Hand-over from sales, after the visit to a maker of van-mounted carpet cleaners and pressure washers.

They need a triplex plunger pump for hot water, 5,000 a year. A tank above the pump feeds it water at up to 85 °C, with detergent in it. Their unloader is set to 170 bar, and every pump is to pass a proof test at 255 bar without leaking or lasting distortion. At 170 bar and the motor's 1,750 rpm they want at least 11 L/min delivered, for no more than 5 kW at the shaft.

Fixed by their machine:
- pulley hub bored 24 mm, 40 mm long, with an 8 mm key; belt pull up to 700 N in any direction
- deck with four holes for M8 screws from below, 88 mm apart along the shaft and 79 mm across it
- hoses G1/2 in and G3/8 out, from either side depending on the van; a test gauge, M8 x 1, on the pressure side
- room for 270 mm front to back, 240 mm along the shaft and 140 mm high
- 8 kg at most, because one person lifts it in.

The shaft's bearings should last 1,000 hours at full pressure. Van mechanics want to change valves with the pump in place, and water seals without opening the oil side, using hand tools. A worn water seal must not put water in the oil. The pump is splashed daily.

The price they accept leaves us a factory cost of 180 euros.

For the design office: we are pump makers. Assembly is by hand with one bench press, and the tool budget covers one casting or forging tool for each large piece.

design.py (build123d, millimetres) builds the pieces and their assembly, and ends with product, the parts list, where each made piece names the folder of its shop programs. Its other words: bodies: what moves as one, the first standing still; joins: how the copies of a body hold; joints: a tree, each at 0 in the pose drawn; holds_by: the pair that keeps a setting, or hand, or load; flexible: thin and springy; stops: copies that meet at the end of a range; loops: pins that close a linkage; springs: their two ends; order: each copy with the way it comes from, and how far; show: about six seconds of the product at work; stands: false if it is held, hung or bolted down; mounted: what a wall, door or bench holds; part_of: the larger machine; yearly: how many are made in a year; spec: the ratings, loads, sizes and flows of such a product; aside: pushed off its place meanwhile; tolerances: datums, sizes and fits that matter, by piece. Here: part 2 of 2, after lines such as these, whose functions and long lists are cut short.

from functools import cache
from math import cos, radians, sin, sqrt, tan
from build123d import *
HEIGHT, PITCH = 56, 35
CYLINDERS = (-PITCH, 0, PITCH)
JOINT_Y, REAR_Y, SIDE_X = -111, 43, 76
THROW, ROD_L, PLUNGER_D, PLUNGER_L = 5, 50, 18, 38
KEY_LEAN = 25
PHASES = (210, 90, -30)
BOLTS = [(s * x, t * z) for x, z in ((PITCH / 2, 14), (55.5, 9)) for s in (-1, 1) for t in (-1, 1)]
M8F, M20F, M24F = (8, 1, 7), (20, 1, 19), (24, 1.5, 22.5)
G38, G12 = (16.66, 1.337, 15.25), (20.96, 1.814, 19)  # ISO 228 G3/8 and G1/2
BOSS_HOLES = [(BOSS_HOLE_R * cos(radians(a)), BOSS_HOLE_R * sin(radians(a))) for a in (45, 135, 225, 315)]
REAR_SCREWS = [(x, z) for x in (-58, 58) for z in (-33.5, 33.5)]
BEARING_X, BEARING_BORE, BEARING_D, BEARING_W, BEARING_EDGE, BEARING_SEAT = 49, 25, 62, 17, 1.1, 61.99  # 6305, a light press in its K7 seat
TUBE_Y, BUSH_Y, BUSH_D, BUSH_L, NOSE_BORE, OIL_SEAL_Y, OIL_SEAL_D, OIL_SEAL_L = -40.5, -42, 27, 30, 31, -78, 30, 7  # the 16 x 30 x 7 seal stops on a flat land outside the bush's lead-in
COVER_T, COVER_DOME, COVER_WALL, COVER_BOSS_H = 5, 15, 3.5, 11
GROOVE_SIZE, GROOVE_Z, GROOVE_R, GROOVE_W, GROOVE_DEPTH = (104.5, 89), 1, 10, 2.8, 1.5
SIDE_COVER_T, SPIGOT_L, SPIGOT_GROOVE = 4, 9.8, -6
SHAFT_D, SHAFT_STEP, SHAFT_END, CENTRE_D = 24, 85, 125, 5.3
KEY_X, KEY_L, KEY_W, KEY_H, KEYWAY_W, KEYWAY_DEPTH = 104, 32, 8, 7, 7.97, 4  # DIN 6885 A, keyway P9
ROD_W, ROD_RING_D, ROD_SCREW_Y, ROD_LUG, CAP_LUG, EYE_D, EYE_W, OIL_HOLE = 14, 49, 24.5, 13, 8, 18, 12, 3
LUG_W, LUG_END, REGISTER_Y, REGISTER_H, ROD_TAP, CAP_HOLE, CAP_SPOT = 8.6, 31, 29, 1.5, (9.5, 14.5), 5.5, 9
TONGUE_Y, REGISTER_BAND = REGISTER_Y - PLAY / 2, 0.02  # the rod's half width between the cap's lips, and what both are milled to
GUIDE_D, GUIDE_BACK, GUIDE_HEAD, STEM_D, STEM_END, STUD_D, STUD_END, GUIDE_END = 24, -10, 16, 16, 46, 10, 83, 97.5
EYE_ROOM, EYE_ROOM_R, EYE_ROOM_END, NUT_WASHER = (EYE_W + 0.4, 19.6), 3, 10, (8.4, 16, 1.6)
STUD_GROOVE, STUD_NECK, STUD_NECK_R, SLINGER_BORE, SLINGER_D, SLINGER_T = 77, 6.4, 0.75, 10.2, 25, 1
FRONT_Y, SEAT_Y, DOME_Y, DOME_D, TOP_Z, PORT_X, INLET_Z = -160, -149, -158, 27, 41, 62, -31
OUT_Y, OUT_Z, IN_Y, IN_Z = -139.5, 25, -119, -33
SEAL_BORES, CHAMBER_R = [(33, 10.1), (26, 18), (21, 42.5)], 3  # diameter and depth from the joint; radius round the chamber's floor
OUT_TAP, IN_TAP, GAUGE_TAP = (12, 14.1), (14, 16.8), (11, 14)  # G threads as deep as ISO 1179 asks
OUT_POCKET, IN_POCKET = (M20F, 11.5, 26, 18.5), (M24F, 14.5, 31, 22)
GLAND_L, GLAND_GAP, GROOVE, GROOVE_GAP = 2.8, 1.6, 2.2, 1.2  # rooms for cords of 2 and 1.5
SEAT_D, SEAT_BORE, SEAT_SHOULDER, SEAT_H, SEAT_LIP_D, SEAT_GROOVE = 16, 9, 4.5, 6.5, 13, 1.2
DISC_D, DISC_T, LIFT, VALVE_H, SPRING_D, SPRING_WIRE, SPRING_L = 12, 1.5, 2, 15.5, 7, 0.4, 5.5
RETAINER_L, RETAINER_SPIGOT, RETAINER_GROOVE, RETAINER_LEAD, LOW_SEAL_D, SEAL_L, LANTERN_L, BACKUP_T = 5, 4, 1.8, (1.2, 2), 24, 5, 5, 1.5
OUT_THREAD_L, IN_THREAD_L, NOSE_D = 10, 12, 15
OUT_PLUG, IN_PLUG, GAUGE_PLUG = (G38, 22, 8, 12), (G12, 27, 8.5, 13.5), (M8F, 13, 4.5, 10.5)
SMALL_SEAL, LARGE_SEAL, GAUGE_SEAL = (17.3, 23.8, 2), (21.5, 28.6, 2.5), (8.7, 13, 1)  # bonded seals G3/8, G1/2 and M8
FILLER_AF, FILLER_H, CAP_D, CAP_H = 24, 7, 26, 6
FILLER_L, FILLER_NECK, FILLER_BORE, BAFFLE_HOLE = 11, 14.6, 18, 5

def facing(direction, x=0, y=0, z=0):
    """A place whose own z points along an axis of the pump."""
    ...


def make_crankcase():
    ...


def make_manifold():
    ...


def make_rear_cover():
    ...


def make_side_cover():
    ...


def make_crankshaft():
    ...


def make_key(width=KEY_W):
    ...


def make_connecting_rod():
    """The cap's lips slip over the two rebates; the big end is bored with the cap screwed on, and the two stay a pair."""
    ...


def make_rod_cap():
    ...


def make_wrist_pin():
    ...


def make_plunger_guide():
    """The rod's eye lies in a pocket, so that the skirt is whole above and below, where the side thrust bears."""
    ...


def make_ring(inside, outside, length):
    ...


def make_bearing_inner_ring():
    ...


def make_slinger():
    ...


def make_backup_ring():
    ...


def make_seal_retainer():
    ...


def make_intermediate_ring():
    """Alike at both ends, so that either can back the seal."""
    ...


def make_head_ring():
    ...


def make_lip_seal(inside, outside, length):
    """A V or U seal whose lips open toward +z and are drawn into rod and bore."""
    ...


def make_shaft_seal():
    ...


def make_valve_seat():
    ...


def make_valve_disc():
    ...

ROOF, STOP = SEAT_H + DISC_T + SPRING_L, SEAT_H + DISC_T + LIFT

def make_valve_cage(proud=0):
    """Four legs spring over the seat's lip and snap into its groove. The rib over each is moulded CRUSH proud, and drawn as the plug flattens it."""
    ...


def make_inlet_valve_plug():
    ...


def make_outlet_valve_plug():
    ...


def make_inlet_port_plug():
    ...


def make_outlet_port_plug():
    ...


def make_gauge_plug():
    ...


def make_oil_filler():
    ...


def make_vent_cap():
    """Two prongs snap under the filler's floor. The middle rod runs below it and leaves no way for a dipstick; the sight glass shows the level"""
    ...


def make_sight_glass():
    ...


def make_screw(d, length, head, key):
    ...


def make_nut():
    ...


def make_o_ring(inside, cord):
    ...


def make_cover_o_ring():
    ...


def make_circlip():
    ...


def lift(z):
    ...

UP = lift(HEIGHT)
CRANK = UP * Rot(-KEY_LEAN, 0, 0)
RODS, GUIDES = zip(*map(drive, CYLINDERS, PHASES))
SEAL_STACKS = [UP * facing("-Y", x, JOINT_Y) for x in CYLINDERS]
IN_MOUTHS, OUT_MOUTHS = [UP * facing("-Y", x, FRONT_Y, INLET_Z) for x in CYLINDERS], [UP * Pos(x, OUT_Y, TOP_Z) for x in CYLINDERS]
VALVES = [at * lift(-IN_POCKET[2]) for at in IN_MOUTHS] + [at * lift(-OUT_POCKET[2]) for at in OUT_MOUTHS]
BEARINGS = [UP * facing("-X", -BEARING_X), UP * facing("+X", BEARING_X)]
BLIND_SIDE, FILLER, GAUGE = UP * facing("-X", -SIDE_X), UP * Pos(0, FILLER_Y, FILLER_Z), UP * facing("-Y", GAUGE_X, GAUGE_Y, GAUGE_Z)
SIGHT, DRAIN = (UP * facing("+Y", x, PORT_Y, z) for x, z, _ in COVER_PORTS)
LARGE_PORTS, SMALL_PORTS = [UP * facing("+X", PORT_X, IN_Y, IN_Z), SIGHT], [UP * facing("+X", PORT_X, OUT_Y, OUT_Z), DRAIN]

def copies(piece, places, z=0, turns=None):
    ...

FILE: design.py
if __name__ == "__main__":
    m6, backup_z = make_screw(6, 16, 10, 5), RETAINER_L + LANTERN_L
    assembly = Compound(children=[
        UP * make_crankcase(),  # Crankcase-1
        *copies(make_ring(GUIDE_D, BUSH_D, BUSH_L), [UP * facing("-Y", x, BUSH_Y) for x in CYLINDERS]),  # Guide bush

        *copies(make_lip_seal(STEM_D, OIL_SEAL_D, OIL_SEAL_L), [UP * facing("+Y", x, OIL_SEAL_Y - OIL_SEAL_L) for x in CYLINDERS]),  # Guide oil seal
        CRANK * make_crankshaft(),  # Crankshaft-1
        CRANK * Pos(KEY_X, 0, SHAFT_D / 2 - KEYWAY_DEPTH) * make_key(),  # Key-1
        *copies(make_bearing_inner_ring(), BEARINGS),  # Bearing inner ring
        *copies(make_ring(36.1, BEARING_D, BEARING_W), BEARINGS),  # Bearing outer ring
        BEARINGS[1] * lift(BEARING_W) * make_circlip(),  # Circlip-1
        UP * facing("+X", SIDE_X) * make_shaft_seal(),  # Shaft seal-1
        BLIND_SIDE * make_side_cover(),  # Side cover-1
        BLIND_SIDE * lift(SPIGOT_GROOVE + GROOVE / 2) * make_o_ring(59, 1.5),  # Side cover O-ring-1
        *copies(m6, [BLIND_SIDE * Pos(u, v) for u, v in BOSS_HOLES], SIDE_COVER_T),  # Cover screw
        UP * make_rear_cover(),  # Rear cover-1
        UP * facing("+Y", 0, REAR_Y + GROOVE_DEPTH / 2, GROOVE_Z) * make_cover_o_ring(),  # Rear cover O-ring-1
        *copies(m6, [UP * facing("+Y", x, REAR_Y, z) for x, z in REAR_SCREWS], COVER_T),  # Cover screw
        SIGHT * lift(LARGE_SEAL[2]) * make_sight_glass(),  # Sight glass-1
        FILLER * make_oil_filler(),  # Oil filler-1
        FILLER * lift(-GLAND_L / 2) * make_o_ring(14.5, 2),  # Filler O-ring-1
        FILLER * lift(FILLER_H) * make_vent_cap(),  # Vent cap-1
        *copies(make_connecting_rod(), RODS),  # Connecting rod
        *copies(make_rod_cap(), RODS, turns=[180] * 3),  # Rod cap
        *copies(make_screw(5, 16, 8.5, 4), [at * facing("-X", -CAP_LUG, y) for at in RODS for y in (-ROD_SCREW_Y, ROD_SCREW_Y)]),  # Rod screw
        *copies(make_wrist_pin(), [at * facing("+X") for at in GUIDES]),  # Wrist pin
        *copies(make_plunger_guide(), GUIDES),  # Plunger guide
        *copies(make_o_ring(7.5, 1.5), GUIDES, STUD_GROOVE + GROOVE / 2),  # Plunger O-ring
        *copies(make_slinger(), GUIDES, STEM_END),  # Slinger
        *copies(make_ring(STUD_D, PLUNGER_D, PLUNGER_L), GUIDES, STEM_END + SLINGER_T),  # Plunger
        *copies(make_ring(*NUT_WASHER), GUIDES, STEM_END + SLINGER_T + PLUNGER_L),  # Plunger washer
        *copies(make_nut(), GUIDES, STEM_END + SLINGER_T + PLUNGER_L + NUT_WASHER[2]),  # Plunger nut
        UP * make_manifold(),  # Manifold-1
        *copies(make_screw(8, 50, 13, 6), [UP * facing("-Y", x, SEAT_Y, z) for x, z in BOLTS]),  # Manifold screw
        *copies(make_seal_retainer(), SEAL_STACKS),  # Seal retainer
        *copies(make_o_ring(30.5, 1.5), SEAL_STACKS, RETAINER_GROOVE + GROOVE / 2),  # Retainer O-ring
        *copies(make_lip_seal(PLUNGER_D, LOW_SEAL_D, SEAL_L), SEAL_STACKS, RETAINER_L - SEAL_L),  # Low-pressure seal
        *copies(make_intermediate_ring(), SEAL_STACKS, RETAINER_L),  # Intermediate ring
        *copies(make_backup_ring(), SEAL_STACKS, backup_z),  # Backup ring
        *copies(make_lip_seal(PLUNGER_D, SEAL_BORES[1][0], SEAL_L), SEAL_STACKS, backup_z + BACKUP_T),  # High-pressure seal
        *copies(make_head_ring(), [at * facing("-Z", z=SEAL_BORES[1][1]) for at in SEAL_STACKS]),  # Head ring
        *copies(make_valve_seat(), VALVES),  # Valve seat
        *copies(make_o_ring(13.5, 1.5), VALVES, SEAT_GROOVE + GROOVE / 2),  # Seat O-ring
        *copies(make_valve_disc(), VALVES, SEAT_H),  # Valve disc
        *copies(make_ring(SPRING_D - 2 * SPRING_WIRE, SPRING_D, SPRING_L), VALVES, SEAT_H + DISC_T),  # Valve spring
        *copies(make_valve_cage(), VALVES, turns=[45] * 6),  # Valve cage
        *copies(make_inlet_valve_plug(), IN_MOUTHS, turns=(20, 25, 10)),  # Inlet valve plug
        *copies(make_o_ring(22, 2), IN_MOUTHS, -GLAND_L / 2),  # Inlet plug O-ring
        *copies(make_outlet_valve_plug(), OUT_MOUTHS, turns=(25, 25, 10)),  # Outlet valve plug
        *copies(make_o_ring(18.5, 2), OUT_MOUTHS, -GLAND_L / 2),  # Outlet plug O-ring
        LARGE_PORTS[0] * lift(LARGE_SEAL[2]) * make_inlet_port_plug(),  # Inlet port plug-1
        *copies(make_outlet_port_plug(), SMALL_PORTS, SMALL_SEAL[2], (15, 0)),  # Outlet and drain plug
        GAUGE * lift(GAUGE_SEAL[2]) * make_gauge_plug(),  # Gauge plug-1
        *copies(make_ring(*LARGE_SEAL), LARGE_PORTS),  # Large sealing washer
        *copies(make_ring(*SMALL_SEAL), SMALL_PORTS),  # Small sealing washer
        GAUGE * make_ring(*GAUGE_SEAL),  # Gauge washer-1
    ])


def made(folder, material, finish, **more):
    return {"folder": folder, "material": material, "finish": finish, **more}


def rubber(name, compound="NBR"):
    return {"bought": name, "material": f"rubber {compound}", "finish": "black rubber"}


def thread(kind, start, end, male=True):
    return {"threads": [{"male": male, "d": kind[0], "pitch": kind[1], "from": [0, 0, start], "to": [0, 0, end]}]}


def each(name, numbers=(1, 2, 3)):
    return [f"{name}-{n}" for n in numbers]


def put(names, way, travel=30):
    return {"put": names, "from": way, "travel": travel}


def spot(at, z=0):
    return list((at * lift(z)).position)


def heading(at):
    return [round(v, 6) for v in Plane(at).z_dir]


def with_ring(piece, ring, at):
    """The O-ring is stretched on first; then both go in together."""
    group = piece.lower()
    return [{"group": group, "steps": [{"put": [piece]}, put([ring], [-v for v in heading(at)])]}, put([f"@{group}"], heading(at), 40)]


def female(kind, places, depth, start=0):
    return [{"male": False, "d": kind[0], "pitch": kind[1], "from": spot(lift(-HEIGHT) * at, -start), "to": spot(lift(-HEIGHT) * at, -depth)} for at in places]


THREE, SIX = (1, 2, 3), range(1, 7)
RIGHT, LEFT, BACK, FRONT, TOP = [1, 0, 0], [-1, 0, 0], [0, 1, 0], [0, -1, 0], [0, 0, 1]
CASE_PAINT, PLATING = "#34373c paint", "nickel"
GUIDE_PARTS = ("Plunger guide", "Wrist pin", "Plunger O-ring", "Slinger", "Plunger", "Plunger washer", "Plunger nut")


def lifts(turn):
    """The valves that stand open as the crank passes this angle: inlets while a plunger retreats, outlets while it advances."""
    advancing = [sin(radians(phase - KEY_LEAN + turn)) > 0 for phase in PHASES]
    return {f"valve {n}": LIFT * (advancing[(n - 1) % 3] == (n > 3)) for n in SIX}


product = {
    "name": "Triplex plunger pump",
    "yearly": 5000,
    "pieces": {
        "Crankcase": made("crankcase", "aluminium A380", CASE_PAINT, threads=female(G38, [FILLER], 10, GLAND_L)),
        "Rear cover": made("rear_cover", "aluminium A380", CASE_PAINT, threads=female(G38, SMALL_PORTS[1:], COVER_BOSS_H) + female(G12, LARGE_PORTS[1:], COVER_BOSS_H)),
        "Side cover": made("side_cover", "aluminium A380", CASE_PAINT),
        "Crankshaft": made("crankshaft", "alloy steel 42CrMo4", "steel"),
        "Connecting rod": made("connecting_rod", "aluminium A380", "aluminium"),
        "Rod cap": made("rod_cap", "aluminium A380", "aluminium"),
        "Wrist pin": made("wrist_pin", "case-hardening steel 16MnCr5", "steel"),
        "Plunger guide": made("plunger_guide", "stainless steel 420", "stainless steel"),
        "Slinger": made("slinger", "brass C260", "brass"),
        "Manifold": made("manifold", "brass CW617N", PLATING, threads=female(M24F, IN_MOUTHS, IN_POCKET[1], GLAND_L) + female(M20F, OUT_MOUTHS, OUT_POCKET[1], GLAND_L)
                         + female(G12, LARGE_PORTS[:1], IN_TAP[0]) + female(G38, SMALL_PORTS[:1], OUT_TAP[0]) + female(M8F, [GAUGE], GAUGE_TAP[0])),
        "Seal retainer": made("seal_retainer", "brass C360", "brass"),
        "Intermediate ring": made("intermediate_ring", "brass C360", "brass"),
        "Backup ring": made("backup_ring", "PTFE", "white plastic"),
        "Head ring": made("head_ring", "PPS-GF40", "black plastic"),
        "Valve seat": made("valve_seat", "stainless steel 420", "stainless steel"),
        "Valve disc": made("valve_disc", "stainless steel 420", "stainless steel"),
        "Valve spring": made("valve_spring", "stainless steel 304", "stainless steel"),
        "Valve cage": made("valve_cage", "PPSU", "black plastic"),
        "Inlet valve plug": made("inlet_valve_plug", "brass CW617N", PLATING, **thread(M24F, -GLAND_L, -IN_THREAD_L)),
        "Outlet valve plug": made("outlet_valve_plug", "brass CW617N", PLATING, **thread(M20F, -GLAND_L, -OUT_THREAD_L)),
        "Inlet port plug": made("inlet_port_plug", "brass C360", PLATING, **thread(G12, -2.7, -IN_PLUG[3])),
        "Outlet and drain plug": made("outlet_port_plug", "brass C360", PLATING, **thread(G38, -2, -OUT_PLUG[3])),
        "Gauge plug": made("gauge_plug", "brass C360", PLATING, **thread(M8F, -1.5, -GAUGE_PLUG[3])),
        "Oil filler": made("oil_filler", "PA6-GF30", "black plastic", **thread(G38, -GLAND_L, -FILLER_L)),
        "Vent cap": made("vent_cap", "PA6", "#e3dc4e plastic"),
        "Plunger": {"bought": "alumina ceramic plunger sleeve 18 x 10 x 38", "material": "ceramic", "finish": "white ceramic", "grams": 26},
        "Key": {"bought": "parallel key DIN 6885 A 8 x 7 x 32", "material": "steel C45", "finish": "blackened steel"},
        # The balls are left out; the bearings are open, and oil passes through them to the shaft seal
        **{f"Bearing {ring} ring": {"bought": "ball bearing 6305 C3, 25 x 62 x 17", "material": "bearing steel 100Cr6", "finish": "steel", "grams": grams} for ring, grams in (("inner", 70), ("outer", 160))},
        # The lugs for the pliers are left out
        "Circlip": {"bought": "circlip DIN 472 62 x 2", "material": "spring steel", "finish": "blackened steel", "flexible": True},
        # Bronze-backed; its lining and its seam are left out
        "Guide bush": {"bought": "PTFE-lined wrapped bush 24 x 27 x 30", "material": "phosphor bronze", "finish": "bronze"},
        "Sight glass": {"bought": "oil sight glass G1/2", "material": "PA6", "finish": "clear", **thread(G12, 0, -10)},
        # Tightened to, in N m: manifold screws 20, cover screws 7, rod screws 4, plunger nuts 10, outlet valve plugs 50, inlet valve plugs 100
        "Manifold screw": {"bought": "ISO4762 M8x50", "material": "stainless steel 316", "finish": "stainless steel"},  # A4-80

        # Cover screws, rod screws and valve plugs go in with thread-locking compound, and manifold screws with anti-seize paste; neither is listed
        "Cover screw": {"bought": "ISO4762 M6x16", "finish": "zinc steel"},
        "Rod screw": {"bought": "ISO4762 M5x16"},
        "Plunger nut": {"bought": "ISO7040 M8", "material": "stainless steel 316", "finish": "stainless steel"},
        "Plunger washer": {"bought": "ISO7089 M8", "material": "stainless steel 316", "finish": "stainless steel"},
        # Their rubber beads are left out
        **{f"{name} washer": {"bought": f"self-centring bonded seal {size}", "material": "stainless steel 304", "finish": "stainless steel"} for name, size in (("Large sealing", "G1/2"), ("Small sealing", "G3/8"), ("Gauge", "M8"))},
        "Shaft seal": {**rubber("radial shaft seal 25 x 62 x 7"), "finish": "#3a3e44 rubber"},
        "Guide oil seal": rubber("rod oil seal 16 x 30 x 7"),
        "High-pressure seal": rubber("fabric-reinforced V packing 18 x 26 x 5", "EPDM"),
        "Low-pressure seal": rubber("U seal 18 x 24 x 5", "EPDM"),
        "Rear cover O-ring": rubber("O-ring 116 x 2"),
        "Side cover O-ring": rubber("ORING 59x1.5"),
        "Filler O-ring": rubber("ORING 14.5x2"),
        # The rings of plungers and seats stand before an open gap at full pressure, and are 90 Shore A
        **{f"{name} O-ring": rubber(f"ORING {size}", "EPDM") for name, size in (("Plunger", "7.5x1.5-90"), ("Retainer", "30.5x1.5"), ("Seat", "13.5x1.5-90"), ("Inlet plug", "22x2"), ("Outlet plug", "18.5x2"))},
    },
    "bodies": {
        "frame": ["Crankcase-1"],
        "crank": ["Crankshaft-1", "Key-1", *each("Bearing inner ring", (1, 2))],
        **{f"rod {n}": [f"Connecting rod-{n}", f"Rod cap-{n}", *each("Rod screw", (2 * n - 1, 2 * n))] for n in THREE},
        **{f"plunger {n}": [f"{name}-{n}" for name in GUIDE_PARTS] for n in THREE},
        **{f"disc {n}": [f"Valve disc-{n}"] for n in SIX},
    },
    "joins": [
        # Bushes and bearings are drawn at their nominal sizes; the bushes are sold oversize for these bores
        *[[copy, "Crankcase-1", "press"] for copy in (*each("Guide bush"), *each("Guide oil seal"), *each("Bearing outer ring", (1, 2)), "Shaft seal-1")],
        *[[copy, "Crankshaft-1", "press"] for copy in ("Key-1", *each("Bearing inner ring", (1, 2)))],
        *[[f"Wrist pin-{n}", f"Plunger guide-{n}", "press"] for n in THREE],
        *[[f"Valve cage-{n}", f"Valve seat-{n}", "snap"] for n in SIX],
        ["Circlip-1", "Crankcase-1", "snap"],
        ["Vent cap-1", "Oil filler-1", "snap"],
    ],
    "joints": [
        {"name": "crank", "type": "hinge", "on": "frame", "moves": "crank", "at": spot(UP), "axis": RIGHT},
        *[{"name": f"big end {n}", "type": "hinge", "on": "crank", "moves": f"rod {n}", "at": spot(at), "axis": RIGHT} for n, at in zip(THREE, RODS)],
        *[{"name": f"stroke {n}", "type": "slide", "on": "frame", "moves": f"plunger {n}", "at": spot(at), "axis": FRONT} for n, at in zip(THREE, GUIDES)],
        *[{"name": f"valve {n}", "type": "slide", "on": "frame", "moves": f"disc {n}", "at": spot(at, SEAT_H), "axis": heading(at), "range": [0, LIFT], "holds_by": "load"} for n, at in zip(SIX, VALVES)],
    ],
    "loops": [{"between": [f"rod {n}", f"plunger {n}"], "at": spot(at), "axis": RIGHT} for n, at in zip(THREE, GUIDES)],
    "stops": [{"joint": f"valve {n}", "at": at, "between": [f"Valve disc-{n}", f"{stop}-{n}"]} for n in SIX for at, stop in ((0, "Valve seat"), (LIFT, "Valve cage"))],
    "springs": [{"copy": f"Valve spring-{n}", "from": [f"disc {n}", spot(at, SEAT_H + DISC_T)], "to": ["frame", spot(at, ROOF)]} for n, at in zip(SIX, VALVES)],
    "order": [
        {"put": ["Crankcase-1"]},
        put(each("Guide bush"), FRONT, 75),
        *[step for n in THREE for step in (
            {"group": f"guide {n}", "steps": [{"put": [f"Plunger guide-{n}"]}, put([f"Connecting rod-{n}"], BACK), put([f"Wrist pin-{n}"], RIGHT)]},
            put([f"@guide {n}"], BACK, 200))],
        {"group": "crank", "steps": [{"put": ["Crankshaft-1"]}, put(["Bearing inner ring-1", "Bearing outer ring-1"], LEFT)]},
        # The rods wait pushed forward, and are drawn back onto their eccentrics
        {**put(["@crank"], LEFT, 210), "aside": {f"{name}-{n}": [0, -way, 0] for name in ("Connecting rod", "Wrist pin", "Plunger guide") for n, way in zip(THREE, (8, 18, 8))}},
        # A stepped anvil bears the shaft's blind end and the boss, and so sets the depth; a sleeve presses both rings of the second bearing
        put(["Bearing inner ring-2", "Bearing outer ring-2"], RIGHT, 80),
        # Each cap goes back on the rod that it was bored with, pushed against the lip on the marked side as it was then
        *[step for n, at in zip(THREE, RODS) for way in [list(-Plane(at).x_dir)] for step in (put([f"Rod cap-{n}"], way, 60), put(each("Rod screw", (2 * n - 1, 2 * n)), way, 70))],
        # A sleeve over the stem presses each seal home on its land
        put(each("Guide oil seal"), FRONT, 80),
        put(["Circlip-1"], RIGHT, 65),
        put(["Shaft seal-1"], RIGHT, 65),
        put(["Key-1"], heading(CRANK), 15),
        {"group": "side cover", "steps": [{"put": ["Side cover-1"]}, put(["Side cover O-ring-1"], RIGHT)]},
        put(["@side cover"], LEFT),
        put(each("Cover screw", range(1, 5)), LEFT),
        {"group": "rear cover", "steps": [{"put": ["Rear cover-1"]}, put(["Rear cover O-ring-1"], FRONT), put(["Large sealing washer-2", "Small sealing washer-2"], BACK), put(["Sight glass-1", "Outlet and drain plug-2"], BACK)]},
        put(["@rear cover"], BACK),
        put(each("Cover screw", range(5, 9)), BACK),
        # The 0.4 litres of oil that go in before the filler are left out
        *with_ring("Oil filler-1", "Filler O-ring-1", FILLER),
        put(["Vent cap-1"], TOP),
        *[put(each(name), FRONT, 60) for name in ("Slinger", "Plunger O-ring", "Plunger", "Plunger washer", "Plunger nut")],
        {"group": "head", "steps": [
            {"put": ["Manifold-1"]},
            # Each valve is snapped together first, and goes in and comes out as a cartridge
            *[step for n, at in zip(SIX, VALVES) for step in (
                {"group": f"valve {n}", "steps": [{"put": [f"Valve seat-{n}"]}, put([f"Seat O-ring-{n}"], [-v for v in heading(at)]), *[put([f"Valve {name}-{n}"], heading(at)) for name in ("disc", "spring", "cage")]]},
                put([f"@valve {n}"], heading(at), 40))],
            *[step for side, mouths in (("Inlet", IN_MOUTHS), ("Outlet", OUT_MOUTHS)) for n, at in zip(THREE, mouths) for step in with_ring(f"{side} valve plug-{n}", f"{side} plug O-ring-{n}", at)],
            put(["Gauge washer-1"], FRONT),
            put(["Gauge plug-1"], FRONT),
            *[put(each(name), BACK) for name in ("Head ring", "High-pressure seal", "Backup ring", "Intermediate ring")],
            *[step for n in THREE for step in (
                {"group": f"retainer {n}", "steps": [{"put": [f"Seal retainer-{n}"]}, put([f"Low-pressure seal-{n}"], FRONT), put([f"Retainer O-ring-{n}"], FRONT)]},
                put([f"@retainer {n}"], BACK))]]},
        put(["@head"], FRONT, 60),
        put(each("Manifold screw", range(1, 9)), FRONT, 70),
        put(["Large sealing washer-1", "Small sealing washer-1"], RIGHT),
        put(["Inlet port plug-1", "Outlet and drain plug-1"], RIGHT),
    ],
    "show": [{"move": {"crank": turn + 60, **lifts(turn + 30)}, "seconds": 0.34, "steady": True} for turn in range(0, 1080, 60)],
    "spec": {
        "size": [241, 211, 126], "grams": 7000,
        "mates": [["Manifold-1", "G1/2"], ["Manifold-1", "G3/8"], ["Crankcase-1", "M8"]],
        "loads": [{"in": "Manifold-1", "bar": 170}, {"joint": "crank", "newton_metres": 23}],
        "work": [{"drive": "crank", "by": "motor", "out": "stroke 1", "travel": 2 * THROW, "newtons": 4300, "rated": 23000}],
        # A cylinder's two valves open in turn, never together
        "flows": [{"of": "water", "bar": 170, "bore": 7, "in": spot(UP * facing("-X", -PORT_X, IN_Y, IN_Z), -3), "out": spot(UP * facing("-X", -PORT_X, OUT_Y, OUT_Z), -3),
                   "open": {f"valve {n}": LIFT for n in SIX}, "shut": {f"valve {n}": 0 for n in SIX}}],
    },
    "tolerances": {name: {"features": [{"at": [x, side * y, 0], "place": REGISTER_BAND} for side in (-1, 1)]}
                   for name, x, y in (("Connecting rod", REGISTER_H / 2, TONGUE_Y), ("Rod cap", -REGISTER_H / 2, REGISTER_Y))},
    "part_of": "pressure washer",
    "stands": False,
    "mounted": ["Crankcase-1"],
}
